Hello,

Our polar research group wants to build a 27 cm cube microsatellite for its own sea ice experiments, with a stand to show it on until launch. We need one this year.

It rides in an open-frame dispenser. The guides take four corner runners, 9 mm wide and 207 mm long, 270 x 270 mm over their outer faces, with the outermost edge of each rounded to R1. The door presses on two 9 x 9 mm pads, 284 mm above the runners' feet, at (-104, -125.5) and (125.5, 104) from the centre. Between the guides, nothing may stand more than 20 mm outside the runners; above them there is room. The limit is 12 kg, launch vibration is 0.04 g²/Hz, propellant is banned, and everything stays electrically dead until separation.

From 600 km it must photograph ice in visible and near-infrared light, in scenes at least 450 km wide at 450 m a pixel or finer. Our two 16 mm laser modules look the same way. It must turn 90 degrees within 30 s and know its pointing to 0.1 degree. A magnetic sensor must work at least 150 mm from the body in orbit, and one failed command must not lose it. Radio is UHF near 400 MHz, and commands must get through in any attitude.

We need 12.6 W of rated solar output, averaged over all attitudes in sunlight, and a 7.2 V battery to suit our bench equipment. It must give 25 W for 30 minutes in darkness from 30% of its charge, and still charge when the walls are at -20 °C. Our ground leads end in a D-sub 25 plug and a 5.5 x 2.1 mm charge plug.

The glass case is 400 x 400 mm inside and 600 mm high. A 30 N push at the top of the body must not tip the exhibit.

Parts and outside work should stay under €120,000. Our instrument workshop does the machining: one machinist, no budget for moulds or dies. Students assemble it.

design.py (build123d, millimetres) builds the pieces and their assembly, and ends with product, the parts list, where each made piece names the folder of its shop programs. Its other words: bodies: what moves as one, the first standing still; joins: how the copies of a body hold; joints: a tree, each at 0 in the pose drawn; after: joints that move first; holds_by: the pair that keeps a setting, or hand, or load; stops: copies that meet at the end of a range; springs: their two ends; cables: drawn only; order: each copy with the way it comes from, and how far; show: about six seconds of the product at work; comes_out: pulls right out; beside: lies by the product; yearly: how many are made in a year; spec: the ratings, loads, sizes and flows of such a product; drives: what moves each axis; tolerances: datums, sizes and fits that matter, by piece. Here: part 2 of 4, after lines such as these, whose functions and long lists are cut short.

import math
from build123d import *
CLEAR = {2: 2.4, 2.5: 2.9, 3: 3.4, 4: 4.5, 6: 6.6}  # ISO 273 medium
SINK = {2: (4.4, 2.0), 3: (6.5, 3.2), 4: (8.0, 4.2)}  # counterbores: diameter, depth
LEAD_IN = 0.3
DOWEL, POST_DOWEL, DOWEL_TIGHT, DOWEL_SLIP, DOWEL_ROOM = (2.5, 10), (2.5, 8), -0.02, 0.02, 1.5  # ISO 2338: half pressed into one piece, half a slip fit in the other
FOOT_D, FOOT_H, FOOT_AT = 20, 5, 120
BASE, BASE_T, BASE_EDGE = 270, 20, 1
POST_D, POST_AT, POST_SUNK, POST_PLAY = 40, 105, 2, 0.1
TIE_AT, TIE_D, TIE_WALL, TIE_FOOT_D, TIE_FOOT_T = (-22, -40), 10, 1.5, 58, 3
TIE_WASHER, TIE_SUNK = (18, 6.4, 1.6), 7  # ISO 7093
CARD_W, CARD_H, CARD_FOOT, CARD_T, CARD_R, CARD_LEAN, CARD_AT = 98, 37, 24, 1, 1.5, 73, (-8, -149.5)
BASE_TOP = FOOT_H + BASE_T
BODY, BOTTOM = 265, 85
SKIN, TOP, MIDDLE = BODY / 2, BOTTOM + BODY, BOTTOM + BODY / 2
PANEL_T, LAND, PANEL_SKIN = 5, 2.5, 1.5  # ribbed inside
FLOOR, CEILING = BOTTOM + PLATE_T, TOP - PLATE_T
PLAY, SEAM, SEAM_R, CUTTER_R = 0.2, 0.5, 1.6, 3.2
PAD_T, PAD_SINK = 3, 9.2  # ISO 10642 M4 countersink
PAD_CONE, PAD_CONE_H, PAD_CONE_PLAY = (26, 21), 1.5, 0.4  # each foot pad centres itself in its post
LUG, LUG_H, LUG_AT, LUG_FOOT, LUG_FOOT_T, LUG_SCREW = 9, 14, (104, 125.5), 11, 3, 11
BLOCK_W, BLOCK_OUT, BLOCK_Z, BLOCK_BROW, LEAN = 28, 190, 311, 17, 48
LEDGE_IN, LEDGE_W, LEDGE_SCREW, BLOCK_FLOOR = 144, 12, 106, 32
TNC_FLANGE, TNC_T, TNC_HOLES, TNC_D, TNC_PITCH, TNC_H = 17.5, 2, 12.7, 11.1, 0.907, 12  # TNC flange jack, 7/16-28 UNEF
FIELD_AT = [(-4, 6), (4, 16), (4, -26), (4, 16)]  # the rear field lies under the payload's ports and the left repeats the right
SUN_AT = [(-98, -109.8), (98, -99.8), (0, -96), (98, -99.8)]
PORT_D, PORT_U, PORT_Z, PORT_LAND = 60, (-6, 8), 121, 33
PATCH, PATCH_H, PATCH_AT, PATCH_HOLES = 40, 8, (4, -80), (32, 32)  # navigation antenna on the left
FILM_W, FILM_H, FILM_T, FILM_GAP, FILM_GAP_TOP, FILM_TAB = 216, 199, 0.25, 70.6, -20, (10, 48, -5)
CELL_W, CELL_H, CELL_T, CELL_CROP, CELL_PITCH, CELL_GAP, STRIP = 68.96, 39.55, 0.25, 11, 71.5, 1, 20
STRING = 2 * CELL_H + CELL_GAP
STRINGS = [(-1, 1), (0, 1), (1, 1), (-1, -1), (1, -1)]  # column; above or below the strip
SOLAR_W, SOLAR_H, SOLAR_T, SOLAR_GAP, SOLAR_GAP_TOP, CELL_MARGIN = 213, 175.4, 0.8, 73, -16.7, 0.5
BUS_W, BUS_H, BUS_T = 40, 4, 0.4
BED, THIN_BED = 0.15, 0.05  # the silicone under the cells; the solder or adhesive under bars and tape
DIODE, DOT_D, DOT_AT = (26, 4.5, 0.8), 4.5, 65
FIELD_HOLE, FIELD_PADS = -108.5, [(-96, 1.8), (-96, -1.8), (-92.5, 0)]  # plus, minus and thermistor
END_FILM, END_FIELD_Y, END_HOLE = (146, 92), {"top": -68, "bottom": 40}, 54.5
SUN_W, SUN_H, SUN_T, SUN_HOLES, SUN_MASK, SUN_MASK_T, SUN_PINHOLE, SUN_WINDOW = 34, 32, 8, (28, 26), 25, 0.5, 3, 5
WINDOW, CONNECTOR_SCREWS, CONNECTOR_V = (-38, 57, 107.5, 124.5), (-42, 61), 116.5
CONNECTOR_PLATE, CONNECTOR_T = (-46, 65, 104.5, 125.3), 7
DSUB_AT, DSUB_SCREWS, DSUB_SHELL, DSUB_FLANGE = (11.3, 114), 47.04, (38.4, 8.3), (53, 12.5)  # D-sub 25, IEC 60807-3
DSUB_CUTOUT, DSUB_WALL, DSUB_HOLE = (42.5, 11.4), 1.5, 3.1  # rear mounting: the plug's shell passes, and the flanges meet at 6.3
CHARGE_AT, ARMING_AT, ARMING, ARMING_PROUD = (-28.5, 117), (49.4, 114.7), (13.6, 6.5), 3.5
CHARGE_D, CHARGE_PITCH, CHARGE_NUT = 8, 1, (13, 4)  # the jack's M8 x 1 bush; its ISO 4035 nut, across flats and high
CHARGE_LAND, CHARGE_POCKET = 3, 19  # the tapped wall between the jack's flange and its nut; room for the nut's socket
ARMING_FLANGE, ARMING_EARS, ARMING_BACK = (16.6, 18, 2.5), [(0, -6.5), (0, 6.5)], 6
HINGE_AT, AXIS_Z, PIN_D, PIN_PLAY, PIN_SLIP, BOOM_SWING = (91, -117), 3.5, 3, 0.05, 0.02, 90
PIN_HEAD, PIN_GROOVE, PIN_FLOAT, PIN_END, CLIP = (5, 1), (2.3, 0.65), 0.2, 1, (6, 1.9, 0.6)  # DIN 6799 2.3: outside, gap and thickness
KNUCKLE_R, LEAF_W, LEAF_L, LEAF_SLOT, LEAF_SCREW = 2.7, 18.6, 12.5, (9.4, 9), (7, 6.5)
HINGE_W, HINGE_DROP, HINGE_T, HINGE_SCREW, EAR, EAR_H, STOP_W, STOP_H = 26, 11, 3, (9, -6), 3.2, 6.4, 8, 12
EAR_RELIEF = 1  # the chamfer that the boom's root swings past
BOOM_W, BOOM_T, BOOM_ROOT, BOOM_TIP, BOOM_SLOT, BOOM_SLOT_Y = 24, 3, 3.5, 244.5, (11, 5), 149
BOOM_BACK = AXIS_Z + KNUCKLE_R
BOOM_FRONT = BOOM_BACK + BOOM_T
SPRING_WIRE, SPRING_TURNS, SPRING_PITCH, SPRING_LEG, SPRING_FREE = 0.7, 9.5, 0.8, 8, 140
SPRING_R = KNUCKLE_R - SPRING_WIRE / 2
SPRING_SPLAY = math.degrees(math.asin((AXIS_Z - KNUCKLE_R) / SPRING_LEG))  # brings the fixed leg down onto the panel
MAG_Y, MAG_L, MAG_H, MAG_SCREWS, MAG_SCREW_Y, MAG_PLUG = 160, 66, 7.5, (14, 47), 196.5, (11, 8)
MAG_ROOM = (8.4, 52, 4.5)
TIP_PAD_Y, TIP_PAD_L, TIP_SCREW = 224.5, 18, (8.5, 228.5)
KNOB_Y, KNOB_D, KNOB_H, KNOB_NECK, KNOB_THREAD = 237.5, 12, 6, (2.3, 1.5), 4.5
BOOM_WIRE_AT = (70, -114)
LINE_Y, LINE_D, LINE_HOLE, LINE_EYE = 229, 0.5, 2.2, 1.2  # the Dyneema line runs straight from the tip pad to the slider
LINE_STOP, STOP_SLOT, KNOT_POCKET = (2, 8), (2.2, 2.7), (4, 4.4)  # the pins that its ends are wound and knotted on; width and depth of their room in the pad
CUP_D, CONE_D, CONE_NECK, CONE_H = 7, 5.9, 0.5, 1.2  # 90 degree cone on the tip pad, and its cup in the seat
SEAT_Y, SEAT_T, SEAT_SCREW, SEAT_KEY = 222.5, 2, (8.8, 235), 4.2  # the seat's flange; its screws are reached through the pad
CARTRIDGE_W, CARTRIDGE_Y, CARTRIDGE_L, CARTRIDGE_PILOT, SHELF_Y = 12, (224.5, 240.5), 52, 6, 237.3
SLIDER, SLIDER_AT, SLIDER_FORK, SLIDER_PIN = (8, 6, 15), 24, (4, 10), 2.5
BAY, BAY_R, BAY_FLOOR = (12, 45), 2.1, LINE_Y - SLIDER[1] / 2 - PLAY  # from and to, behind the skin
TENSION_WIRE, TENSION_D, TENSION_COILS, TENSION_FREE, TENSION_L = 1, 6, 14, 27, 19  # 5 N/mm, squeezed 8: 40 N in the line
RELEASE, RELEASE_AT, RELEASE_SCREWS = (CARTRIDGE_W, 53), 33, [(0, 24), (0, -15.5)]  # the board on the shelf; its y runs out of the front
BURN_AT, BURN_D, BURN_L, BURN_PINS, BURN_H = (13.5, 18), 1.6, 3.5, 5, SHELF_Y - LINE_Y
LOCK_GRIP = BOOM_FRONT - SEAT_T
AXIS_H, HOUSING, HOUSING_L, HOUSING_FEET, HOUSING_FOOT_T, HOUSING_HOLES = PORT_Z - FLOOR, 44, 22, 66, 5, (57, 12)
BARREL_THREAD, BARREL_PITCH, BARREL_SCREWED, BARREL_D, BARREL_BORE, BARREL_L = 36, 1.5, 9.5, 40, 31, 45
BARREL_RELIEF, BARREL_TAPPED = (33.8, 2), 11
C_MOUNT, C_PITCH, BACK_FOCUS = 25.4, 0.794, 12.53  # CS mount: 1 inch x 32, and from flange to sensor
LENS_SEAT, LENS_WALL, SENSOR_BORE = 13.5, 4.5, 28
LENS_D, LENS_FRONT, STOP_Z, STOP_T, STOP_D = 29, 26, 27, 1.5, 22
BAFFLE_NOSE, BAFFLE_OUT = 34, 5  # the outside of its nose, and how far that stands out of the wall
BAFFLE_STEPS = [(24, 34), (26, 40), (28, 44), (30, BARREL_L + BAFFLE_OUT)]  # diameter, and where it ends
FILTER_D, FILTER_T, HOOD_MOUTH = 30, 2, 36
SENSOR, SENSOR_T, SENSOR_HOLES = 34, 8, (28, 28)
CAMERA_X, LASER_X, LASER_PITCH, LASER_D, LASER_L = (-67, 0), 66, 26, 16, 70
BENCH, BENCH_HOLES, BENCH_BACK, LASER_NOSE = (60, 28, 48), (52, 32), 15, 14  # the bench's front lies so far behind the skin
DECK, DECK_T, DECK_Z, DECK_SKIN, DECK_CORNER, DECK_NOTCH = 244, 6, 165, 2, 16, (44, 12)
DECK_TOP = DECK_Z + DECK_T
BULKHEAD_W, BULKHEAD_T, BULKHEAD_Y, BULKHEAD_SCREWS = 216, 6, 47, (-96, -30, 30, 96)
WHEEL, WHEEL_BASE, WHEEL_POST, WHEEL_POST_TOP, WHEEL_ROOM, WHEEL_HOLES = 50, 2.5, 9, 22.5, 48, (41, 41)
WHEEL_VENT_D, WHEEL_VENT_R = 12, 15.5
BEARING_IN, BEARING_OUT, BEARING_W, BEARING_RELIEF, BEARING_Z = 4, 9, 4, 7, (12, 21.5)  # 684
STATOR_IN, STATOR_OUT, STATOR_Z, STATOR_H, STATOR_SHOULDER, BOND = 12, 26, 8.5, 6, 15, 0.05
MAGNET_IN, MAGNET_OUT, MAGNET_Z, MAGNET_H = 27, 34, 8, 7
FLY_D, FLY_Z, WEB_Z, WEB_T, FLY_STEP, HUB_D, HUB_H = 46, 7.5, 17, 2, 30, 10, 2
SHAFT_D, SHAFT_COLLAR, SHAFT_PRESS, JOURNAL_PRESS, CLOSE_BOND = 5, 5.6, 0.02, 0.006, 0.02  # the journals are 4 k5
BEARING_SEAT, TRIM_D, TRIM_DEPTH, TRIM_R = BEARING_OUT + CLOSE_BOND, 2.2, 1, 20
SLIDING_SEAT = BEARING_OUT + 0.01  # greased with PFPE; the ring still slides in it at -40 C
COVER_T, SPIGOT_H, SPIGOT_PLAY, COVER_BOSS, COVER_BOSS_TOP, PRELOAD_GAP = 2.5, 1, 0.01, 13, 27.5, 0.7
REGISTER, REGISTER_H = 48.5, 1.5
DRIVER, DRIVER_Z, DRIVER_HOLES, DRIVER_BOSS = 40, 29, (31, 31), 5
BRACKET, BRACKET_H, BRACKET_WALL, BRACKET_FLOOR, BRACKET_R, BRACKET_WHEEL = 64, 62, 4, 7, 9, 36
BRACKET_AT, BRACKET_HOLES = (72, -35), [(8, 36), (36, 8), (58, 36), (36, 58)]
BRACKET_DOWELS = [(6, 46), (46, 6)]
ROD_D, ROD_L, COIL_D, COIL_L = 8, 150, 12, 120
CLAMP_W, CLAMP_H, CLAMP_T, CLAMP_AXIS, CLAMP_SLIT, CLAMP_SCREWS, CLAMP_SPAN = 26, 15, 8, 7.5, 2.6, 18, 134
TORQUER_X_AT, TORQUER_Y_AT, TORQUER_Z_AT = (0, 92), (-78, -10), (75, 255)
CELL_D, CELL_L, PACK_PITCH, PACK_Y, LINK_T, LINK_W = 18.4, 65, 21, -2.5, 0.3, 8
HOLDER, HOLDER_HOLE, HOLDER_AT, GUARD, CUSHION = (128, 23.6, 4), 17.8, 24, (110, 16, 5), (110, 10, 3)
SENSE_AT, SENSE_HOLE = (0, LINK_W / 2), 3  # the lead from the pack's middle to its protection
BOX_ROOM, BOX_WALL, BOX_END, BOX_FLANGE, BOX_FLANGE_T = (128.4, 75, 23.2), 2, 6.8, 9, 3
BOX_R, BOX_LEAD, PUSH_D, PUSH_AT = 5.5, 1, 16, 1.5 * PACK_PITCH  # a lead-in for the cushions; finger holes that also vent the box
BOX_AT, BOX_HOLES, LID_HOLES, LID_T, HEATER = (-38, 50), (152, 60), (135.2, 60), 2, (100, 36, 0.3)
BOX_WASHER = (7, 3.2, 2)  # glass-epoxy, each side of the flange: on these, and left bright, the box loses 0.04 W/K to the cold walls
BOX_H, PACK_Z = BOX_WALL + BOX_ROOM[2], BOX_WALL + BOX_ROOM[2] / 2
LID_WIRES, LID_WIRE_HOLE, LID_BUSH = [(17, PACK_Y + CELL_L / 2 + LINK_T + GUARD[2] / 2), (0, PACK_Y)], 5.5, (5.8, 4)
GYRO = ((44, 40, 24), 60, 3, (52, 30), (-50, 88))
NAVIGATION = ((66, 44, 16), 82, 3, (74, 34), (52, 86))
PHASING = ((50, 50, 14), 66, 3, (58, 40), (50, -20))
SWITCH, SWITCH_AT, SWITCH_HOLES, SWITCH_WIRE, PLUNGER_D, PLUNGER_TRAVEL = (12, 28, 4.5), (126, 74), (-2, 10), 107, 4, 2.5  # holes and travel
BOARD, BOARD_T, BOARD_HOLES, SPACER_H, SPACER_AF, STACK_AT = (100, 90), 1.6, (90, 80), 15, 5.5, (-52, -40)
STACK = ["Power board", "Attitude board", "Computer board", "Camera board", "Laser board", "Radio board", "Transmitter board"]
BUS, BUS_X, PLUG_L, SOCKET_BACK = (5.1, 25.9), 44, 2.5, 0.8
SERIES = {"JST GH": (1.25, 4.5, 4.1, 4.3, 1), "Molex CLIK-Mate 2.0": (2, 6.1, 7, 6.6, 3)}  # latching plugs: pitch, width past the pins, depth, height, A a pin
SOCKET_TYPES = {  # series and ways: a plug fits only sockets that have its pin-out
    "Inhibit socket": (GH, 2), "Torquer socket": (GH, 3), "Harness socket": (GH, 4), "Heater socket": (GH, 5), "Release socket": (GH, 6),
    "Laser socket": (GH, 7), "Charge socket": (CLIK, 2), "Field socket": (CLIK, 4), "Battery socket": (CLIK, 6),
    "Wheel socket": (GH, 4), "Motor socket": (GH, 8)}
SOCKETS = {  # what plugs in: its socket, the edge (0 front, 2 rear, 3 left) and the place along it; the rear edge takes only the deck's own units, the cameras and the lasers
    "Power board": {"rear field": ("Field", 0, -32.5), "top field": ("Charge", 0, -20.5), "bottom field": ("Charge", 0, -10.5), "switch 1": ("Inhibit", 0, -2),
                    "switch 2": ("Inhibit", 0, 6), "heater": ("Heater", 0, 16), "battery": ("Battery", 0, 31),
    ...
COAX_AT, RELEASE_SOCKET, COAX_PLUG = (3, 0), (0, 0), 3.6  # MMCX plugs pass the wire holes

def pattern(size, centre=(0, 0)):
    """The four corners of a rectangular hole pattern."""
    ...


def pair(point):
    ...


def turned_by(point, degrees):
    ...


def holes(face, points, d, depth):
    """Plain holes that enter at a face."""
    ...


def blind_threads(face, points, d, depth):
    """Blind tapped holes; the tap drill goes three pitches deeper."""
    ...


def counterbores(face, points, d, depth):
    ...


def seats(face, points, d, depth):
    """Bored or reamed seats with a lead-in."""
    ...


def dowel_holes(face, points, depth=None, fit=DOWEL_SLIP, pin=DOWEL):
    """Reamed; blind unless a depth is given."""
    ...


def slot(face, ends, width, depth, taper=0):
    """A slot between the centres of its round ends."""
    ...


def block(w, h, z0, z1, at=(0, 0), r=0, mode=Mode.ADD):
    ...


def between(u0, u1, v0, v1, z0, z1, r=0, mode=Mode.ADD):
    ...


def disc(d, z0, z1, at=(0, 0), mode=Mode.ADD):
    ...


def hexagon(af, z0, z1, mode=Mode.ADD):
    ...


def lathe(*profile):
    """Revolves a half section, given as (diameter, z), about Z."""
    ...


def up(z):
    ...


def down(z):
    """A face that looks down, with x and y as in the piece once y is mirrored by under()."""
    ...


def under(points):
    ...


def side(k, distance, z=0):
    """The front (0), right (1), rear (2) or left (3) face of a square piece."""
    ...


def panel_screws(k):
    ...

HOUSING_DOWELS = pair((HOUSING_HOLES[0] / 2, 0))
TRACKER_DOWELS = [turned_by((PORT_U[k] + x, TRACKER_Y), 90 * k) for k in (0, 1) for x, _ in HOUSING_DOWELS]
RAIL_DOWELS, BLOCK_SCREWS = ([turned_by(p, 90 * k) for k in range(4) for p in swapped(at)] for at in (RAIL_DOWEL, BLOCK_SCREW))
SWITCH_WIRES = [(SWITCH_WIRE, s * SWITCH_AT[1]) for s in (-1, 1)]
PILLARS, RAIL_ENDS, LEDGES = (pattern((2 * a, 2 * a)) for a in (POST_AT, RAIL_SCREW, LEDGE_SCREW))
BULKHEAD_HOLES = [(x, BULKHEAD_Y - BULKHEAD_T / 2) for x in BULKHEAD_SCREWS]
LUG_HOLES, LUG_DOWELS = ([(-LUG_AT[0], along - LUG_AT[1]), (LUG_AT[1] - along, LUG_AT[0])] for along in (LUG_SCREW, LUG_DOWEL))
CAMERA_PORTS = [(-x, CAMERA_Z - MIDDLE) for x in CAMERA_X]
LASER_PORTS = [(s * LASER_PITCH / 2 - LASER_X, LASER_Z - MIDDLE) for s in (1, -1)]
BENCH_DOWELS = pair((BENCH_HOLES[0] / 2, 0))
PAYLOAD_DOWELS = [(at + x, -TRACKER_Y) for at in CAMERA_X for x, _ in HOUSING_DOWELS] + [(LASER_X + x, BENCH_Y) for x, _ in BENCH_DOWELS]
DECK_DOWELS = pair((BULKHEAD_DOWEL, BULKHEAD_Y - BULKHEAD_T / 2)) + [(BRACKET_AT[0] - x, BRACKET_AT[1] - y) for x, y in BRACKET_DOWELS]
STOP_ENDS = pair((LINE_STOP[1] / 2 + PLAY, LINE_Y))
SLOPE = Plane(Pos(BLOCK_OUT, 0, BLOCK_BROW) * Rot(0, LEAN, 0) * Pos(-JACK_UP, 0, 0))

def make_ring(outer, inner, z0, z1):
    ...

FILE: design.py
# ---------------------------------------------------------------- boom
def make_hinge_base():
    ear_in = LEAF_W / 2 + PLAY
    with BuildPart() as base:
        between(-HINGE_W / 2, HINGE_W / 2, -HINGE_DROP, EAR - PLAY, 0, HINGE_T)
        between(-HINGE_W / 2, HINGE_W / 2, -EAR, EAR - PLAY, 0, EAR_H)
        chamfer(base.edges().group_by(Axis.Z)[-1].sort_by(Axis.Y)[-1], EAR_RELIEF)
        between(-ear_in, ear_in, -EAR - 0.6, 2 * EAR, 0, EAR_H, SEAM_R, Mode.SUBTRACT)
        between(-STOP_W / 2, STOP_W / 2, -HINGE_DROP, AXIS_Z - BOOM_FRONT, 0, STOP_H)  # the open boom lies on this lug
        holes(up(HINGE_T), pair(HINGE_SCREW), CLEAR[2.5], HINGE_T)
        seats(side(1, HINGE_W / 2, AXIS_Z), [(0, 0)], PIN_D + PIN_SLIP, HINGE_W)
    return base.part


def make_hinge_leaf():
    with BuildPart() as leaf:
        with BuildSketch(Plane.YZ):
            with Locations((0, AXIS_Z)):
                Circle(KNUCKLE_R)
                Rectangle(LEAF_L, 2 * KNUCKLE_R, align=(Align.MIN, Align.CENTER))
        extrude(amount=LEAF_W / 2, both=True)
        between(-LEAF_SLOT[0] / 2, LEAF_SLOT[0] / 2, -LEAF_L, LEAF_SLOT[1], 0, BOOM_BACK, mode=Mode.SUBTRACT)
        holes(up(BOOM_BACK), pair(LEAF_SCREW), 2, BOOM_BACK)
        seats(side(1, LEAF_W / 2, AXIS_Z), [(0, 0)], PIN_D + PIN_PLAY, LEAF_W)
    return leaf.part


def make_hinge_pin():
    """A slip fit in the ears, kept by its head and a clip; z = 0 is the face under the head."""
    (head, high), (root, wide), groove = PIN_HEAD, PIN_GROOVE, HINGE_W + PIN_FLOAT
    end = groove + wide + PIN_END
    with BuildPart() as pin:
        lathe((0, -high), (head, -high), (head, 0), (PIN_D, 0), (PIN_D, groove), (root, groove), (root, groove + wide), (PIN_D, groove + wide),
              (PIN_D, end - LEAD_IN), (PIN_D - 2 * LEAD_IN, end), (0, end))
    return pin.part


def make_hinge_clip():
    outside, gap, thick = CLIP
    with BuildPart() as clip:
        disc(outside, 0, thick)
        disc(PIN_GROOVE[0], 0, thick, mode=Mode.SUBTRACT)
        between(0, outside, -gap / 2, gap / 2, 0, thick, mode=Mode.SUBTRACT)
    return clip.part


def make_hinge_spring():
    """Wound about Z, its coils drawn as a tube; both legs point along +y, one on each side."""
    length = SPRING_TURNS * SPRING_PITCH
    with BuildPart() as spring:
        disc(2 * SPRING_R + SPRING_WIRE, -SPRING_WIRE / 2, length + SPRING_WIRE / 2)
        disc(2 * SPRING_R - SPRING_WIRE, -SPRING_WIRE, length + SPRING_WIRE, mode=Mode.SUBTRACT)
        with Locations(Pos(-SPRING_R, 0, 0), Rot(0, 0, -SPRING_SPLAY) * Pos(SPRING_R, 0, length)):
            Cylinder(SPRING_WIRE / 2 - 0.005, SPRING_LEG, rotation=(-90, 0, 0), align=(Align.CENTER, Align.CENTER, Align.MIN))
    return spring.part


def make_boom():
    with BuildPart() as boom:
        between(-BOOM_W / 2, BOOM_W / 2, BOOM_ROOT, BOOM_TIP, 0, BOOM_T, 1)
        block(*BOOM_SLOT, 0, BOOM_T, (0, BOOM_SLOT_Y), SEAM_R, Mode.SUBTRACT)
        holes(up(BOOM_T), pair(LEAF_SCREW) + pair(TIP_SCREW), CLEAR[2], BOOM_T)
        holes(up(BOOM_T), pattern(MAG_SCREWS, (0, MAG_SCREW_Y)), 2, BOOM_T)
        holes(up(BOOM_T), [(0, KNOB_Y)], CLEAR[3], BOOM_T)
    return boom.part


def make_boom_tip_pad():
    """Its cone takes the side loads of launch; the line leaves through the middle of it, from a pin that lies in the slot."""
    tip = SEAT_T - CONE_NECK - CONE_H
    with BuildPart() as pad:
        between(-BOOM_W / 2, BOOM_W / 2, TIP_PAD_Y, TIP_PAD_Y + TIP_PAD_L, SEAT_T, BOOM_BACK, 1)
        holes(up(BOOM_BACK), pair(TIP_SCREW), 2, BOOM_BACK)
        holes(up(BOOM_BACK), [(0, KNOB_Y)], CLEAR[3], BOOM_BACK)
        holes(up(BOOM_BACK), pair(SEAT_SCREW), SEAT_KEY, BOOM_BACK)
        disc(CONE_D, tip, SEAT_T, (0, LINE_Y))
        chamfer(pad.edges().group_by(Axis.Z)[0], CONE_H)
        holes(up(BOOM_BACK), [(0, LINE_Y)], LINE_EYE, BOOM_BACK - tip)
        holes(up(BOOM_BACK), [(0, LINE_Y)], *KNOT_POCKET)
        slot(up(BOOM_BACK), STOP_ENDS, *STOP_SLOT)
    return pad.part


def make_release_seat():
    """The cartridge's body: a flange that the tip pad rests on, a pilot in the panel, and a bay for the burn coils and the slider."""
    half, shelf = CARTRIDGE_W / 2, side(2, SHELF_Y)
    with BuildPart() as seat:
        between(-BOOM_W / 2, BOOM_W / 2, SEAT_Y, TIP_PAD_Y + TIP_PAD_L, 0, SEAT_T, 1)
        between(-half, half, *CARTRIDGE_Y, -CARTRIDGE_L, 0, SEAM_R)
        between(-half, half, SHELF_Y, CARTRIDGE_Y[1], -CARTRIDGE_L, -CARTRIDGE_PILOT, mode=Mode.SUBTRACT)
        with BuildSketch(shelf) as bay:
            with Locations((0, -sum(BAY) / 2)):
                RectangleRounded(SLIDER[0] + 2 * PLAY, BAY[1] - BAY[0], BAY_R)
        extrude(bay.sketch, amount=BAY_FLOOR - SHELF_Y, mode=Mode.SUBTRACT)
        blind_threads(shelf, [(x, y - RELEASE_AT) for x, y in RELEASE_SCREWS], 2, 4.2)
        holes(down(-CARTRIDGE_L), under([(0, LINE_Y)]), CLEAR[3], CARTRIDGE_L - BAY[1])
        blind_threads(up(SEAT_T), [(0, KNOB_Y)], 3, KNOB_THREAD + 1)
        holes(up(SEAT_T), pair(SEAT_SCREW), CLEAR[2], SEAT_T)
        with Locations((0, LINE_Y, SEAT_T)):
            CounterSinkHole(LINE_HOLE / 2, CUP_D / 2, SEAT_T + BAY[0], 90)
    return seat.part


def make_line_slider():
    """A fork for the line's inner pin; the tension screw draws it along the bay, which keeps it from turning. Its mouth is z = 0."""
    (w, h, length), (gap, deep) = SLIDER, SLIDER_FORK
    with BuildPart() as slider:
        with BuildSketch(Plane.XZ) as plan:
            Rectangle(w, length, align=(Align.CENTER, Align.MAX))
            fillet(plan.vertices().group_by(Axis.Y)[0], BAY_R)
            RectangleRounded(gap, 2 * deep, SEAM_R, mode=Mode.SUBTRACT)
        extrude(plan.sketch, amount=h / 2, both=True)
        holes(side(1, w / 2), [(0, -SLIDER_PIN)], STOP_SLOT[0], w)
        holes(down(-length), [(0, 0)], 3, length - deep + SEAM_R)
    return slider.part


def make_line_spring():
    """A coil spring, drawn as a tube of its fitted length"""
    return make_ring(TENSION_D, TENSION_D - 2 * TENSION_WIRE, 0, TENSION_L)


def make_lock_screw():
    """Remove before flight; z = 0 is the face under the head."""
    tip, (neck, relief) = -LOCK_GRIP - KNOB_THREAD, KNOB_NECK
    with BuildPart() as knob:
        lathe((0, tip), (2.3, tip), (3, tip + 0.35), (3, -LOCK_GRIP), (neck, -LOCK_GRIP), (neck, relief - LOCK_GRIP), (3, relief - LOCK_GRIP),
              (3, 0), (KNOB_D, 0), (KNOB_D, KNOB_H - 1.2), (KNOB_D - 2.4, KNOB_H), (0, KNOB_H))
    return knob.part


def make_magnetometer_case():
    with BuildPart() as case:
        between(-BOOM_W / 2, BOOM_W / 2, MAG_Y, MAG_Y + MAG_L, 0, MAG_H, 1)
        between(-MAG_ROOM[0] / 2, MAG_ROOM[0] / 2, MAG_Y, MAG_Y + MAG_ROOM[1], 0, MAG_ROOM[2], SEAM_R, Mode.SUBTRACT)
        block(MAG_PLUG[0] + 2 * PLAY, 2 * MAG_PLUG[1] + 2 * PLAY, 0, MAG_H, (0, MAG_Y), SEAM_R, Mode.SUBTRACT)
        counterbores(up(MAG_H), pattern(MAG_SCREWS, (0, MAG_SCREW_Y)), 2, MAG_H)
    return case.part


def make_magnetometer():
    with BuildPart() as sensor:
        between(PLAY - MAG_ROOM[0] / 2, MAG_ROOM[0] / 2 - PLAY, MAG_Y + 3, MAG_Y + MAG_ROOM[1] - PLAY, 0, MAG_ROOM[2] - PLAY, SEAM_R)
        between(-MAG_PLUG[0] / 2, MAG_PLUG[0] / 2, MAG_Y + 2.5, MAG_Y + MAG_PLUG[1], 0, MAG_H - PLAY, SEAM_R)
    return sensor.part


# ---------------------------------------------------------------- star trackers, cameras and lasers
def make_camera_housing():
    half, foot = HOUSING / 2, HOUSING_FOOT_T - AXIS_H
    with BuildPart() as housing:
        with BuildSketch(up(-HOUSING_L)) as plan:
            flank = [(HOUSING_FEET / 2, -AXIS_H), (HOUSING_FEET / 2, foot), (half, foot), (half, half)]
            Polygon(*flank, *[(-x, y) for x, y in flank[::-1]], align=None)
            fillet([v for v in plan.vertices() if abs(abs(v.X) - half) < 0.01], CUTTER_R)
        extrude(amount=HOUSING_L)
        holes(up(0), [(0, 0)], BARREL_THREAD, BARREL_TAPPED)
        holes(up(0), [(0, 0)], BARREL_THREAD - BARREL_PITCH, LENS_SEAT)
        holes(up(0), [(0, 0)], C_MOUNT, HOUSING_L)
        holes(down(-HOUSING_L), [(0, 0)], SENSOR_BORE, HOUSING_L - LENS_SEAT - LENS_WALL)
        blind_threads(down(-HOUSING_L), pattern(SENSOR_HOLES), 2, 5)
        holes(side(2, foot, -HOUSING_L / 2), pattern(HOUSING_HOLES), CLEAR[3], HOUSING_FOOT_T)
        dowel_holes(side(0, AXIS_H, -HOUSING_L / 2), HOUSING_DOWELS, HOUSING_FOOT_T, DOWEL_TIGHT)
    return housing.part


BARREL_ROOT = [(STOP_D, STOP_Z + STOP_T), (STOP_D, STOP_Z), (BARREL_BORE, STOP_Z), (BARREL_BORE, -BARREL_SCREWED),
               (BARREL_THREAD - 2, -BARREL_SCREWED), (BARREL_THREAD, 1 - BARREL_SCREWED), (BARREL_THREAD, -BARREL_RELIEF[1]),
               (BARREL_RELIEF[0], -BARREL_RELIEF[1]), (BARREL_RELIEF[0], 0), (BARREL_D, 0)]  # lens room, thread and relief


def make_tracker_baffle():
    """Sun more than 40 degrees off its axis can't reach the glass; its rim fills the port."""
    rim, steps, z = PORT_D - 2 * SEAM, [], STOP_Z + STOP_T
    for d, end in BAFFLE_STEPS:
        steps += [(d, z), (d, end)]
        z = end
    with BuildPart() as baffle:
        lathe(*BARREL_ROOT, (BARREL_D, BARREL_L - LAND + PLAY), (rim, BARREL_L - LAND + PLAY), (rim, BARREL_L - LEAD_IN), (rim - 2 * LEAD_IN, BARREL_L),
              (BAFFLE_NOSE, BARREL_L), (BAFFLE_NOSE, BARREL_L + BAFFLE_OUT), *steps[::-1])
    return baffle.part


def make_camera_hood():
    seat, rim = STOP_Z + STOP_T, STOP_Z + STOP_T + FILTER_T + 0.5
    with BuildPart() as hood:
        lathe(*BARREL_ROOT, (BARREL_D, BARREL_L - 0.5), (BARREL_D - 1, BARREL_L), (HOOD_MOUTH, BARREL_L), (HOOD_MOUTH, rim),
              (FILTER_D + 1.4, rim), (FILTER_D + 0.4, rim - 0.5), (FILTER_D + 0.4, seat))
    return hood.part


def make_lens():
    with BuildPart() as lens:
        lathe((0, -LENS_SEAT - 3.8), (C_MOUNT, -LENS_SEAT - 3.8), (C_MOUNT, -LENS_SEAT), (LENS_D, -LENS_SEAT), (LENS_D, LENS_FRONT),
              (STOP_D - 4, LENS_FRONT), (STOP_D - 7, LENS_FRONT - 3), (0, LENS_FRONT - 3))
        with Locations((0, 0, LENS_FRONT - 12.5)):
            Sphere(12)
    return lens.part


def make_image_sensor():
    with BuildPart() as module:
        block(SENSOR, SENSOR, -HOUSING_L - SENSOR_T, -HOUSING_L, r=2)
        block(12, 6, -HOUSING_L - SENSOR_T - PLUG_L, -HOUSING_L - SENSOR_T)
        block(12, 12, -LENS_SEAT - BACK_FOCUS, -HOUSING_L, mode=Mode.SUBTRACT)
        holes(up(-HOUSING_L), pattern(SENSOR_HOLES), CLEAR[2], SENSOR_T)
    return module.part


def make_laser_bench():
    """Holds the two laser modules in line with the cameras and takes their heat; its front is z = 0."""
    w, d, h = BENCH
    with BuildPart() as bench:
        block(w, d, -h, 0, r=2)
        seats(up(0), pair((LASER_PITCH / 2, 0)), LASER_D, h)
        blind_threads(side(0, d / 2, -h / 2), pattern(BENCH_HOLES), 3, 7.5)
        dowel_holes(side(0, d / 2, -h / 2), BENCH_DOWELS, fit=DOWEL_TIGHT)
        holes(side(2, d / 2, -h / 2), pair((LASER_PITCH / 2, 0)), 4, d / 2)
    return bench.part


def make_laser_module():
    """Its collar stops on the bench."""
    nose = LASER_NOSE
    with BuildPart() as module:
        lathe((0, nose - LASER_L), (LASER_D - 1, nose - LASER_L), (LASER_D - 0.03, nose - LASER_L + 0.5), (LASER_D - 0.03, 0), (LASER_D + 4, 0),
              (LASER_D + 4, 3), (LASER_D - 1, 3), (LASER_D - 1, nose), (9, nose), (9, nose - 3), (0, nose - 3))
    return module.part


# ---------------------------------------------------------------- reaction wheels and torquers
WHEEL_VENTS = [turned_by((WHEEL_VENT_R, 0), 90 * k) for k in range(4)]
TRIM_HOLES = [turned_by((0, TRIM_R), 60 * k) for k in range(6)]


def make_wheel_frame():
    boss, top = STATOR_IN - BOND, BEARING_Z[0] + BEARING_W
    with BuildPart() as frame:
        block(WHEEL, WHEEL, 0, WHEEL_POST_TOP, r=3)
        block(WHEEL, WHEEL - 2 * WHEEL_POST, WHEEL_BASE, WHEEL_POST_TOP, mode=Mode.SUBTRACT)
        block(WHEEL - 2 * WHEEL_POST, WHEEL, WHEEL_BASE, WHEEL_POST_TOP, mode=Mode.SUBTRACT)
        disc(WHEEL_ROOM, WHEEL_BASE, WHEEL_POST_TOP, mode=Mode.SUBTRACT)
        holes(up(WHEEL_POST_TOP), [(0, 0)], REGISTER, REGISTER_H)
        lathe((0, 0), (STATOR_SHOULDER, 0), (STATOR_SHOULDER, STATOR_Z), (boss, STATOR_Z), (boss, top - LEAD_IN), (boss - 2 * LEAD_IN, top), (0, top))
        seats(up(top), [(0, 0)], BEARING_SEAT, BEARING_W)
        holes(up(top), [(0, 0)], BEARING_RELIEF, top)
        holes(up(WHEEL_BASE), WHEEL_VENTS, WHEEL_VENT_D, WHEEL_BASE)
        blind_threads(up(WHEEL_POST_TOP), pattern(WHEEL_HOLES), 3, 6.5)
        blind_threads(down(0), pattern(WHEEL_HOLES), 3, 7.5)
    return frame.part


def make_wheel_cover():
    spigot, low, top = REGISTER - SPIGOT_PLAY, WHEEL_POST_TOP - SPIGOT_H, WHEEL_POST_TOP + COVER_T
    with BuildPart() as cover:
        block(WHEEL, WHEEL, WHEEL_POST_TOP, top, r=3)
        lathe((0, low), (spigot - 2 * LEAD_IN, low), (spigot, low + LEAD_IN), (spigot, WHEEL_POST_TOP), (0, WHEEL_POST_TOP))
        disc(COVER_BOSS, top, COVER_BOSS_TOP)
        for at in pattern(DRIVER_HOLES):
            disc(DRIVER_BOSS, top, DRIVER_Z, at)
        seats(down(low), [(0, 0)], SLIDING_SEAT, BEARING_W + PRELOAD_GAP)
        holes(up(DRIVER_Z), [(0, 0)], BEARING_RELIEF, DRIVER_Z)
        holes(up(top), WHEEL_VENTS, WHEEL_VENT_D, top)
        holes(up(top), pattern(WHEEL_HOLES), CLEAR[3], COVER_T)
        holes(up(DRIVER_Z), pattern(DRIVER_HOLES), 2, DRIVER_Z)
    return cover.part

def make_flywheel():
    """With its magnet ring it has 3.5e-5 kg m2: 30 mN m s at full speed."""
    step, top, c = MAGNET_Z + MAGNET_H, WEB_Z + WEB_T, LEAD_IN
    with BuildPart() as wheel:
        lathe((SHAFT_D, WEB_Z), (FLY_STEP, WEB_Z), (FLY_STEP, step), (MAGNET_OUT, step), (MAGNET_OUT, FLY_Z + c), (MAGNET_OUT + 2 * c, FLY_Z),
              (FLY_D - 2 * c, FLY_Z), (FLY_D, FLY_Z + c), (FLY_D, top - c), (FLY_D - 2 * c, top), (HUB_D, top), (HUB_D, top + HUB_H), (SHAFT_D, top + HUB_H))
        # With shaft and magnet ring in, the rotor is balanced to ISO 21940 G1, 0.12 g mm, by drilling these deeper; they are drawn alike
        holes(up(top), TRIM_HOLES, TRIM_D, TRIM_DEPTH)
    return wheel.part


def make_wheel_shaft():
    journal, seat, c = BEARING_IN + JOURNAL_PRESS, SHAFT_D + SHAFT_PRESS, LEAD_IN
    low, high = BEARING_Z
    with BuildPart() as shaft:
        lathe((0, low), (journal - 2 * c, low), (journal, low + c), (journal, low + BEARING_W), (SHAFT_COLLAR, low + BEARING_W), (SHAFT_COLLAR, WEB_Z),
              (seat, WEB_Z), (seat, high - c), (seat - c, high), (journal, high), (journal, high + BEARING_W - c), (journal - 2 * c, high + BEARING_W),
              (0, high + BEARING_W))
    return shaft.part


def make_wheel_stator():
    """Nine wound teeth over a ring that carries the Hall sensors and the lead's terminal."""
    with BuildPart() as stator:
        disc(STATOR_SHOULDER + 1, STATOR_Z, STATOR_Z + STATOR_H)
        with Locations((0, 0, STATOR_Z + STATOR_H / 2)), PolarLocations(10, 9):
            Box(3.6, 4.8, STATOR_H + 3)
            Box(5, 2.4, STATOR_H)
        with Locations((0, 0, STATOR_Z + STATOR_H / 2)), PolarLocations(12.5, 9):
            Box(1.2, 6.6, STATOR_H)
        disc(STATOR_OUT, STATOR_Z - 2.3, STATOR_Z - 1.5)
        between(8, 12.5, -3, 3, WHEEL_BASE + LEAD_IN, STATOR_Z - 1.5)
        disc(STATOR_OUT, 0, WEB_Z, mode=Mode.INTERSECT)
        disc(STATOR_SHOULDER + 0.6, 0, STATOR_Z, mode=Mode.SUBTRACT)
        disc(STATOR_IN, 0, WEB_Z, mode=Mode.SUBTRACT)
    return stator.part


def make_wheel_bracket():
    """An open corner: its inner faces are x = 0, y = 0 and the floor."""
    feet = pattern(WHEEL_HOLES, (BRACKET_WHEEL, BRACKET_WHEEL))
    with BuildPart() as bracket:
        between(-BRACKET_WALL, BRACKET, -BRACKET_WALL, BRACKET, 0, BRACKET_H, 1)
        between(0, 2 * BRACKET, 0, 2 * BRACKET, BRACKET_FLOOR, BRACKET_H, BRACKET_R, Mode.SUBTRACT)
        counterbores(down(0), under(feet), 3, BRACKET_FLOOR)
        holes(up(BRACKET_FLOOR), BRACKET_HOLES, 3, BRACKET_FLOOR)
        dowel_holes(down(0), under(BRACKET_DOWELS), BRACKET_FLOOR, DOWEL_TIGHT)
        holes(side(0, BRACKET_WALL), feet, CLEAR[3], BRACKET_WALL)
        holes(side(3, BRACKET_WALL), [(-u, v) for u, v in feet], CLEAR[3], BRACKET_WALL)
    return bracket.part


def make_torquer_core():
    half = ROD_L / 2
    with BuildPart() as core:
        lathe((0, -half), (ROD_D - 1, -half), (ROD_D, 0.5 - half), (ROD_D, half - 0.5), (ROD_D - 1, half), (0, half))
    return core.part


def make_torquer_clamp():
    """The rod runs along Z; the screw on the slit side draws the clamp shut."""
    with BuildPart() as clamp:
        between(-CLAMP_W / 2, CLAMP_W / 2, -CLAMP_AXIS, CLAMP_H - CLAMP_AXIS, -CLAMP_T / 2, CLAMP_T / 2, 0.5)
        holes(up(CLAMP_T / 2), [(0, 0)], ROD_D, CLAMP_T)
        between(0, CLAMP_W, -CLAMP_SLIT / 2, CLAMP_SLIT / 2, -CLAMP_T / 2, CLAMP_T / 2, mode=Mode.SUBTRACT)
        holes(side(2, CLAMP_H - CLAMP_AXIS), pair((CLAMP_SCREWS / 2, 0)), CLEAR[3], CLAMP_H)
    return clamp.part


# ---------------------------------------------------------------- battery and boards
PACK = [(k - 2.5) * PACK_PITCH for k in range(6)]
BOX_SIZE = (BOX_ROOM[0] + 2 * BOX_END, BOX_ROOM[1] + 2 * BOX_WALL)


def make_battery_box():
    with BuildPart() as box:
        block(BOX_SIZE[0] + 2 * BOX_FLANGE, BOX_SIZE[1], 0, BOX_FLANGE_T, r=3)
        block(*BOX_SIZE, 0, BOX_H, r=3)
        block(*BOX_ROOM[:2], BOX_WALL, BOX_H, r=BOX_R, mode=Mode.SUBTRACT)
        chamfer(box.faces().sort_by(Axis.Z)[-1].inner_wires()[0].edges(), BOX_LEAD)
        holes(up(BOX_WALL), pair((PUSH_AT, PACK_Y)), PUSH_D, BOX_WALL)
        holes(up(BOX_FLANGE_T), pattern(BOX_HOLES), CLEAR[3], BOX_FLANGE_T)
        blind_threads(up(BOX_H), pattern(LID_HOLES), 3, 7)
    return box.part


def make_battery_lid():
    with BuildPart() as lid:
        block(*BOX_SIZE, 0, LID_T, r=3)
        holes(up(LID_T), pattern(LID_HOLES), CLEAR[3], LID_T)
        holes(up(LID_T), LID_WIRES, LID_WIRE_HOLE, LID_T)
    return lid.part


def make_cell_holder():
    """A soft cradle: it grips the cells, and the lid squeezes it."""
    with BuildPart() as holder:
        block(*HOLDER[:2], 0, HOLDER[2], r=1)
        holes(up(HOLDER[2]), [(x, 0) for x in PACK], HOLDER_HOLE, HOLDER[2])
        holes(up(HOLDER[2]), [SENSE_AT], SENSE_HOLE, HOLDER[2])
    return holder.part


def make_battery_cushion():
    with BuildPart() as cushion:
        block(*CUSHION[:2], 0, CUSHION[2], r=1)
    return cushion.part


def make_battery_cell():
    with BuildPart() as cell:
        lathe((0, 0), (CELL_D - 0.8, 0), (CELL_D, 0.5), (CELL_D, CELL_L - 1.7), (CELL_D - 0.8, CELL_L - 1.2), (6.6, CELL_L - 1.2), (6.6, CELL_L), (0, CELL_L))
    return cell.part


def make_stack_board():
    """The outline that all boards of the stack share."""
    with BuildPart() as board:
        block(*BOARD, 0, BOARD_T, r=2)
        holes(up(BOARD_T), pattern(BOARD_HOLES), 3.2, BOARD_T)
    return board.part


make_power_board = make_attitude_board = make_computer_board = make_camera_board = make_laser_board = make_stack_board
make_radio_board = make_transmitter_board = make_stack_board


def make_wheel_board():
    with BuildPart() as board:
        block(DRIVER, DRIVER, 0, BOARD_T, r=2)
        holes(up(BOARD_T), pattern(DRIVER_HOLES), 2.2, BOARD_T)
    return board.part


def make_release_board():
    with BuildPart() as board:
        block(*RELEASE, 0, BOARD_T)
        holes(up(BOARD_T), RELEASE_SCREWS, 2.2, BOARD_T)
    return board.part


def make_burn_coil():
    """Resistance wire between two solder pins; the boom's line runs straight through it along y."""
    with BuildPart() as coil:
        for at in pair((BURN_PINS / 2, 0)):
            disc(1, 0, BURN_H + SEAM, at)
        with Locations((0, 0, BURN_H)):
            Box(BURN_PINS, 0.4, 0.4)
            Cylinder(BURN_D / 2, BURN_L, rotation=(90, 0, 0))
            Cylinder(LINE_D / 2 + 0.1, BURN_L, rotation=(90, 0, 0), mode=Mode.SUBTRACT)
    return coil.part


def socket_size(name):
    series, ways = SOCKET_TYPES[name]
    pitch, margin, depth, height, _ = SERIES[series]
    return pitch * (ways - 1) + margin, depth, height


def make_socket(name):
    """A side-entry socket with its keyed plug in; the board's edge is y = 0, and the mouth looks to -y."""
    w, d, h = socket_size(name)
    with BuildPart() as socket:
        between(-w / 2, w / 2, SOCKET_BACK, SOCKET_BACK + d, 0, h)
        between(1 - w / 2, w / 2 - 1, -PLUG_L, SOCKET_BACK, 0.6, h - 0.6)
        between(-1.2, 1.2, -PLUG_L, SOCKET_BACK, h - 0.6, h)
    return socket.part


def make_coax_socket():
    """A side-entry MMCX jack with its plug in."""
    with BuildPart() as socket:
        between(-2, 2, 0, 5, 0, 4)
        with Locations((0, 0, 2)):
            Cylinder(COAX_PLUG / 2, 6, rotation=(90, 0, 0), align=(Align.CENTER, Align.CENTER, Align.MIN))
    return socket.part


def make_spacer(height):
    with BuildPart() as spacer:
        hexagon(SPACER_AF, 0, height)
        disc(3, -6, 0)
        holes(up(height), [(0, 0)], 3, 8)
    return spacer.part


def make_unit(unit, ports):
    """A bought, flanged box with its plugs."""
    (w, d, h), length, t, hole_pattern, _ = unit
    with BuildPart() as box:
        block(w, d, 0, h, r=2)
        block(length, d, 0, t, r=2)
        holes(up(t), pattern(hole_pattern), CLEAR[3], t)
        for x, way, kind in ports:
            with Locations((x, way * (d + PLUG_L) / 2, h / 2)):
                Cylinder(COAX_PLUG / 2, PLUG_L, rotation=(90, 0, 0)) if kind == "coax" else Box(7, PLUG_L, 5)
    return box.part


def make_patch_antenna():
    with BuildPart() as patch:
        block(PATCH, PATCH, 0, PATCH_H, r=3)
        block(25, 25, PATCH_H, PATCH_H + 1, r=2)
        holes(up(PATCH_H), pattern(PATCH_HOLES), CLEAR[2], PATCH_H)
    return patch.part


def make_test_connector():
    """z = 0 is the front of its flange."""
    (w, h), taper = DSUB_SHELL, DSUB_SHELL[1] * math.tan(math.radians(10))
    with BuildPart() as dsub:
        block(*DSUB_FLANGE, -4, 0, r=1)
        block(w, h + 2, -12, -4, r=1)
        with BuildSketch() as shell:
            Polygon((-w / 2, h / 2), (taper - w / 2, -h / 2), (w / 2 - taper, -h / 2), (w / 2, h / 2), align=None)
            fillet(shell.vertices(), 2)
        extrude(amount=6)
        holes(up(6), [(2.77 * (k - 6), 1.42) for k in range(13)] + [(2.77 * (k - 5.5), -1.42) for k in range(12)], 1.1, 3)
        holes(up(0), pair((DSUB_SCREWS / 2, 0)), 3, 4)
    return dsub.part


def make_jack_screw():
    with BuildPart() as post:
        hexagon(4.75, 0, 4.8)
        disc(3, -7, 0)
        holes(up(4.8), [(0, 0)], 2.5, 3.5)
    return post.part


def make_charge_jack():
    with BuildPart() as jack:
        lathe((0, -13), (6.5, -13), (6.5, -8), (CHARGE_D, -8), (CHARGE_D, 0), (10, 0), (10, 2), (5.6, 2), (5.6, -7), (2, -7), (2, 0), (0, 0))
    return jack.part


def make_arming_plug():
    """z = 0 is the front of its flange."""
    with BuildPart() as plug:
        block(*ARMING_FLANGE[:2], -ARMING_FLANGE[2], 0, r=1)
        block(*ARMING, -ARMING_BACK, CONNECTOR_T + ARMING_PROUD, r=SEAM_R)
        holes(up(CONNECTOR_T + ARMING_PROUD), [(3.81 * k, 0) for k in (-1, 0, 1)], 2.6, 4)
        holes(up(0), ARMING_EARS, CLEAR[2], ARMING_FLANGE[2])
    return plug.part


def make_switch_body():
    with BuildPart() as body:
        block(*SWITCH[:2], -SWITCH[2], 0, r=1)
        counterbores(down(-SWITCH[2]), [(SWITCH_HOLES[0], s * SWITCH_HOLES[1]) for s in (-1, 1)], 2, SWITCH[2])
        holes(down(-SWITCH[2]), [(0, 0)], PLUNGER_D + 0.1, SWITCH[2] - 1)
    return body.part


# ---------------------------------------------------------------- stand
def make_stand_base():
    with BuildPart() as base:
        block(BASE, BASE, 0, BASE_T)
        chamfer(base.edges().group_by(Axis.Z)[-1], BASE_EDGE)
        holes(up(BASE_T), PILLARS, POST_D + POST_PLAY, POST_SUNK)
        holes(down(0), under([TIE_AT]), CLEAR[6], BASE_T)
        holes(down(0), under([TIE_AT]), TIE_WASHER[0] + 1, TIE_SUNK + TIE_WASHER[2])
    return base.part


def make_stand_post():
    height = BOTTOM - PAD_T - BASE_TOP + POST_SUNK
    mouth, floor, deep = PAD_CONE[0] + PAD_CONE_PLAY, PAD_CONE[1] + PAD_CONE_PLAY, height - PAD_CONE_H
    with BuildPart() as post:
        lathe((0, 0), (POST_D - 1, 0), (POST_D, 0.5), (POST_D, height - 0.5), (POST_D - 1, height), (mouth, height), (floor, deep), (floor, deep - SEAM),
              (0, deep - SEAM))
    return post.part


def make_column_foot():
    return make_ring(TIE_FOOT_D, TIE_D + PLAY, 0, TIE_FOOT_T)


def make_stand_column():
    """It hides the tie screw, and ends just short of the body, which stands on the posts."""
    return make_ring(TIE_D, TIE_D - 2 * TIE_WALL, 0, BOTTOM - BASE_TOP - SEAM)


def make_placard():
    """One bend; the foot runs along +y from it."""
    with BuildPart() as card:
        with BuildSketch(Plane.YZ):
            with BuildLine():
                foot = Line((CARD_FOOT, CARD_T / 2), (0, CARD_T / 2))
                bend = JernArc(foot @ 1, (-1, 0), CARD_R + CARD_T / 2, CARD_LEAN - 180)
                Line(bend @ 1, bend @ 1 + (bend % 1) * (CARD_H - 1))
            trace(line_width=CARD_T)
        extrude(amount=CARD_W / 2, both=True)
    return card.part


# ---------------------------------------------------------------- standard parts
def make_screw(standard, d, length):
    head, high = {"ISO4762": ({2: 3.8, 2.5: 4.5, 3: 5.5, 4: 7, 6: 10}[d], d), "ISO7380": (1.9 * d, 0.55 * d), "ISO7045": (2 * d, 0.8 * d),
                  "ISO10642": (2.24 * d, 0)}[standard]
    crown = {"ISO4762": [(d, 0), (head, 0), (head, 0.9 * high), (0.9 * head, high)],
             "ISO7380": [(d, 0), (head, 0), (head, 0.15 * high), (0.8 * head, 0.65 * high), (0.45 * head, high)],
             "ISO7045": [(d, 0), (head, 0), (head, 0.45 * high), (0.6 * head, high)],
             "ISO10642": [(d, -0.62 * d), (head, 0)]}[standard]
    with BuildPart() as screw:
        lathe((0, -length), (0.76 * d, -length), (d, 0.12 * d - length), *crown, (0, high))
        hexagon(0.65 * d, high - 0.4 * d, high, Mode.SUBTRACT)
    return screw.part


def make_nut(d, af, high):
    with BuildPart() as nut:
        lathe((d, 0), (0.98 * af, 0), (1.2 * af, 0.2 * high), (1.2 * af, 0.8 * high), (0.98 * af, high), (d, high))
        hexagon(af, 0, high, Mode.INTERSECT)
    return nut.part


def make_pin(d, length):
    with BuildPart() as pin:
        lathe((0, 0), (0.8 * d, 0), (d, 0.1 * d), (d, length - 0.1 * d), (0.8 * d, length), (0, length))
    return pin.part


def make_set_screw(d, length):
    with BuildPart() as screw:
        lathe((0, -length), (0.76 * d, -length), (d, 0.12 * d - length), (d, 0), (0, 0))
        hexagon(d / 2, -length / 3, 0, Mode.SUBTRACT)
    return screw.part


def make_rubber_foot():
    with BuildPart() as foot:
        lathe((0, -FOOT_H), (0.84 * FOOT_D, -FOOT_H), (FOOT_D, 0), (0, 0))
    return foot.part


# ---------------------------------------------------------------- places
FLIP = Rot(180, 0, 0)
FACES = [side(k, SKIN, MIDDLE).location for k in range(4)]
FIELDS = [face * Pos(*at) for face, at in zip(FACES, FIELD_AT)]
ENDS = [Pos(0, END_FIELD_Y["top"], TOP), Pos(0, END_FIELD_Y["bottom"], BOTTOM) * FLIP]
SUNS = [face * Pos(*at) for face, at in zip(FACES, SUN_AT)]
BLOCKS = [Rot(0, 0, 45 + 90 * k) * Pos(0, 0, BLOCK_Z) for k in range(4)]
ANTENNAS = [at * SLOPE.location for at in BLOCKS] + [Pos(0, 0, TOP)]
HINGE = FACES[0] * Pos(*HINGE_AT)
SPRING = HINGE * Pos(-SPRING_TURNS * SPRING_PITCH / 2, 0, AXIS_Z) * Rot(0, 90, 0)
CONNECTORS = FACES[0] * Pos(0, 0, -LAND)
BURNER = HINGE * Pos(0, SHELF_Y + BOARD_T, -RELEASE_AT) * Rot(90, 0, 0)
LINE = HINGE * Pos(0, LINE_Y)
TENSIONER = LINE * Pos(0, 0, -CARTRIDGE_L) * FLIP  # z runs inward from the cartridge's end
STOPS_Z = [BOOM_BACK - STOP_SLOT[1] + LINE_STOP[0] / 2, -SLIDER_AT - SLIDER_PIN]
HANGING = Rot(0, 0, 180)
OPTICS = ([side(k, SKIN - BARREL_L, PORT_Z).location * Pos(PORT_U[k], 0) for k in (0, 1)]
          + [FACES[2] * Pos(*at, -BARREL_L) * HANGING for at in CAMERA_PORTS])
WALL = Pos(0, BULKHEAD_Y, 0) * Rot(90, 0, 0)
LASERS = [FACES[2] * Pos(*at, -BENCH_BACK) * HANGING for at in LASER_PORTS]
CLUSTER = Pos(*BRACKET_AT, DECK_TOP) * Rot(0, 0, 180)
WHEELS = [CLUSTER * Plane((-BRACKET_WALL, BRACKET_WHEEL, BRACKET_WHEEL), x_dir=(0, 0, -1), z_dir=(-1, 0, 0)).location,
          CLUSTER * Plane((BRACKET_WHEEL, -BRACKET_WALL, BRACKET_WHEEL), x_dir=(0, 0, -1), z_dir=(0, -1, 0)).location,
          CLUSTER * Pos(BRACKET_WHEEL, BRACKET_WHEEL, BRACKET_FLOOR) * Rot(0, 0, -90)]
TORQUERS = [Plane((*TORQUER_X_AT, DECK_Z - CLAMP_AXIS), x_dir=(0, -1, 0), z_dir=(1, 0, 0)).location,
            Plane((*TORQUER_Y_AT, DECK_Z - CLAMP_AXIS), x_dir=(1, 0, 0), z_dir=(0, 1, 0)).location,
            Pos(TORQUER_Z_AT[0], BULKHEAD_Y - BULKHEAD_T - CLAMP_AXIS, TORQUER_Z_AT[1]) * Rot(0, 0, 180)]
BATTERY = Pos(*BOX_AT, FLOOR + BOX_WASHER[2])
PACK_END = BATTERY * Pos(0, PACK_Y - CELL_L / 2, PACK_Z) * Rot(-90, 0, 0)  # z runs along the cells
SWITCHES = [Pos(SWITCH_AT[0], s * SWITCH_AT[1], BOTTOM) for s in (-1, 1)]
LEVELS = [Pos(*STACK_AT, DECK_TOP + SPACER_H + n * (SPACER_H + BOARD_T)) for n in range(len(STACK))]
UNITS = {"Gyro unit": (GYRO, Pos(*GYRO[4], DECK_TOP), [(0, -1, "data")]),
         "Navigation receiver": (NAVIGATION, Pos(*NAVIGATION[4], DECK_TOP), [(-20, 1, "data"), (20, 1, "coax")]),
         "Phasing network": (PHASING, Pos(*PHASING[4], CEILING) * FLIP, [(*at, "coax") for at in ((16, -1), (-16, -1), (-16, 1), (16, 1), (0, 1))])}
BOARD_TOP = FILM_T + SOLAR_T
SIDE_STRINGS = [field * Pos(column * CELL_PITCH, way * STRIP / 2, BOARD_TOP) * Rot(0, 0, 90 - 90 * way) for field in FIELDS for column, way in STRINGS]
END_STRINGS = [end * Pos(way * CELL_PITCH / 2, -way * STRING / 2, FILM_T) * Rot(0, 0, 90 - 90 * way) for end in ENDS for way in (1, -1)]
END_BUS = (STRING + BUS_H) / 2 + CELL_GAP
ARMING_PLUG = CONNECTORS * Pos(*ARMING_AT, -CONNECTOR_T)


def at_edge(size, k, place):
    """A socket's place on its board: its mouth on edge k."""
    return Rot(0, 0, 90 * k) * Pos(place, -size[(k + 1) % 2] / 2, BOARD_T)


def spots(frames, points, z=0, turn=Location()):
    return [frame * Pos(x, y, z) * turn for frame in frames for x, y in points]


WORLD, CENTRE = [Location()], [(0, 0)]
PLUGS = {name: (f"{kind} socket", board, LEVELS[STACK.index(board)] * at_edge(BOARD, *where))  # its socket, its board and its place
         for board, sockets in SOCKETS.items() for name, (kind, *where) in sockets.items()}
PLUGS["release board"] = ("Release socket", "Release board", BURNER * at_edge(RELEASE, *RELEASE_SOCKET))
BOARD_SOCKETS = list(dict.fromkeys(kind for kind, _, _ in PLUGS.values()))
DRIVERS = [wheel * Pos(0, 0, DRIVER_Z) for wheel in WHEELS]
PLACES = {
    "Stand base": [Pos(0, 0, FOOT_H)],
    "Rubber foot": spots(WORLD, pattern((2 * FOOT_AT, 2 * FOOT_AT)), FOOT_H),
    "Stand post": spots(WORLD, PILLARS, BASE_TOP - POST_SUNK),
    "Column foot": [Pos(*TIE_AT, BASE_TOP)],
    "Stand column": [Pos(*TIE_AT, BASE_TOP)],
    "Tie screw": [Pos(*TIE_AT, FOOT_H + TIE_SUNK) * FLIP],
    "Tie washer": [Pos(*TIE_AT, FOOT_H + TIE_SUNK)],
    "Placard": [Pos(*CARD_AT)],
    "Bottom plate": [Pos(0, 0, BOTTOM)],
    "Top plate": [Pos(0, 0, CEILING)],
    "Front panel": FACES[:1], "Right panel": FACES[1:2], "Rear panel": FACES[2:3], "Left panel": FACES[3:],
    "Panel screw": [at for k in range(4) for at in spots([FACES[k]], panel_screws(k))],
    "Rail": [Rot(0, 0, 0), Rot(0, 0, 180)],
    "Mirrored rail": [Rot(0, 0, 90), Rot(0, 0, 270)],
    "Rail screw, thread lock": spots(WORLD, RAIL_ENDS, BOTTOM + SINK[4][1], FLIP),
    "Antenna block": BLOCKS,
    "Block screw": spots(WORLD, BLOCK_SCREWS, BLOCK_Z + BLOCK_FLOOR),
    "Top plate screw": spots(WORLD, LEDGES + BULKHEAD_HOLES, TOP - SINK[3][1]),
    "Top post": [Pos(-LUG_AT[0], -LUG_AT[1], TOP), Pos(LUG_AT[1], LUG_AT[0], TOP) * Rot(0, 0, 90)],
    "Top post screw": spots(WORLD, LUG_HOLES, TOP + LUG_FOOT_T),
    "Top post dowel": spots(WORLD, LUG_DOWELS, TOP + LUG_FOOT_T - POST_DOWEL[1]),
    "Floor dowel": spots(WORLD, RAIL_DOWELS + TRACKER_DOWELS, FLOOR - DOWEL[1] / 2),
    "Deck dowel": spots(WORLD, DECK_DOWELS, DECK_TOP - DOWEL[1] / 2),
    "Payload dowel": spots(WORLD, PAYLOAD_DOWELS, CEILING - DOWEL[1] / 2),
    "Foot pad": spots(WORLD, PILLARS, BOTTOM - PAD_T),
    "Foot pad screw": spots(WORLD, PILLARS, BOTTOM - PAD_T - PAD_CONE_H + 0.1, FLIP),
    "Pillar": spots(WORLD, PILLARS, FLOOR),
    "Deck": [Pos(0, 0, DECK_Z)],
    "Deck screw": spots(WORLD, PILLARS, DECK_TOP),
    "Bulkhead": [WALL],
    "Bulkhead screw": spots(WORLD, BULKHEAD_HOLES, DECK_Z, FLIP),
    "Field film": FIELDS,
    "End film": ENDS,
    "Solar board": spots(FIELDS, CENTRE, FILM_T),
    "Strip tape": spots(FIELDS, CENTRE, BOARD_TOP + THIN_BED),
    "Blocking diode": spots(FIELDS, CENTRE, BOARD_TOP),
    "Panel thermistor": spots(FIELDS, [(DOT_AT, 0)], BOARD_TOP),
    "Solar cell": spots(SIDE_STRINGS + END_STRINGS, [(0, 0), (0, CELL_H + CELL_GAP)], BED),
    "Interconnect": spots(SIDE_STRINGS + END_STRINGS, [(0, STRING / 2)]),
    "End tab": spots(SIDE_STRINGS + END_STRINGS, [(0, STRING + CELL_GAP / 2)]),
    "Minus tab": spots(SIDE_STRINGS, [(0, -CELL_GAP / 2)]),
    "End minus tab": spots(END_STRINGS, [(0, -CELL_GAP / 2)]),
    "Bus bar": spots(SIDE_STRINGS, [(0, STRING + CELL_GAP + BUS_H / 2)], THIN_BED) + spots(ENDS, pair((CELL_PITCH / 2, END_BUS))[::-1], FILM_T + THIN_BED),
    "Turn bus bar": spots(ENDS, [(0, -END_BUS)], FILM_T + THIN_BED),
    "Field terminal": spots(ENDS, [(0, END_BUS)], FILM_T),
    "Panel bush": [at for field, sun in zip(FIELDS, SUNS) for at in (field * Pos(FIELD_HOLE, 0), sun)] + [FACES[3] * Pos(*PATCH_AT)],
    "Plate bush": spots(ENDS, [(0, END_HOLE)]) + spots(WORLD, SWITCH_WIRES + [BOOM_WIRE_AT], BOTTOM, FLIP),
    "Sun sensor case": SUNS,
    "Sun sensor mask": spots(SUNS, CENTRE, SUN_T),
    "Sun detector": SUNS,
    "Sun sensor screw": spots(SUNS, pattern(SUN_HOLES), SUN_T),
    "Patch antenna": [FACES[3] * Pos(*PATCH_AT)],
    "Patch screw": spots(FACES[3:], pattern(PATCH_HOLES, PATCH_AT), PATCH_H),
    "Connector plate": [CONNECTORS],
    "Connector plate screw": spots(FACES[:1], [(u, CONNECTOR_V) for u in CONNECTOR_SCREWS]),
    "Test connector": [CONNECTORS * Pos(*DSUB_AT, -DSUB_WALL)],
    "Jack screw": spots([CONNECTORS * Pos(*DSUB_AT)], pair((DSUB_SCREWS / 2, 0))),
    "Charge jack": [CONNECTORS * Pos(*CHARGE_AT)],
    "Charge jack nut": spots([CONNECTORS], [CHARGE_AT], -CHARGE_LAND, FLIP),
    "Arming plug": [ARMING_PLUG],
    "Arming plug screw": spots([ARMING_PLUG], ARMING_EARS, -ARMING_FLANGE[2], FLIP),
    "Antenna jack": ANTENNAS,
    "Antenna jack screw": spots(ANTENNAS, pattern((TNC_HOLES, TNC_HOLES)), TNC_T),
    "Antenna body": ANTENNAS, "Antenna collar": ANTENNAS, "Antenna contact": ANTENNAS, "Antenna ferrule": ANTENNAS[2:],
    "Rear whip": ANTENNAS[:2], "Corner whip": ANTENNAS[2:4], "Middle whip": ANTENNAS[4:],
    "Hinge base": [HINGE], "Hinge leaf": [HINGE], "Boom tip pad": [HINGE],
    "Hinge pin": [HINGE * Pos(HINGE_W / 2, 0, AXIS_Z) * Rot(0, -90, 0)],
    "Hinge clip": [HINGE * Pos(-HINGE_W / 2 - PIN_FLOAT - PIN_GROOVE[1], 0, AXIS_Z) * Rot(0, 90, 0)],
    "Hinge spring": [SPRING],
    "Hinge screw": spots([HINGE], pair(HINGE_SCREW), HINGE_T),
    "Boom": [HINGE * Pos(0, 0, BOOM_BACK)],
    "Boom screw": spots([HINGE], pair(LEAF_SCREW), BOOM_FRONT),
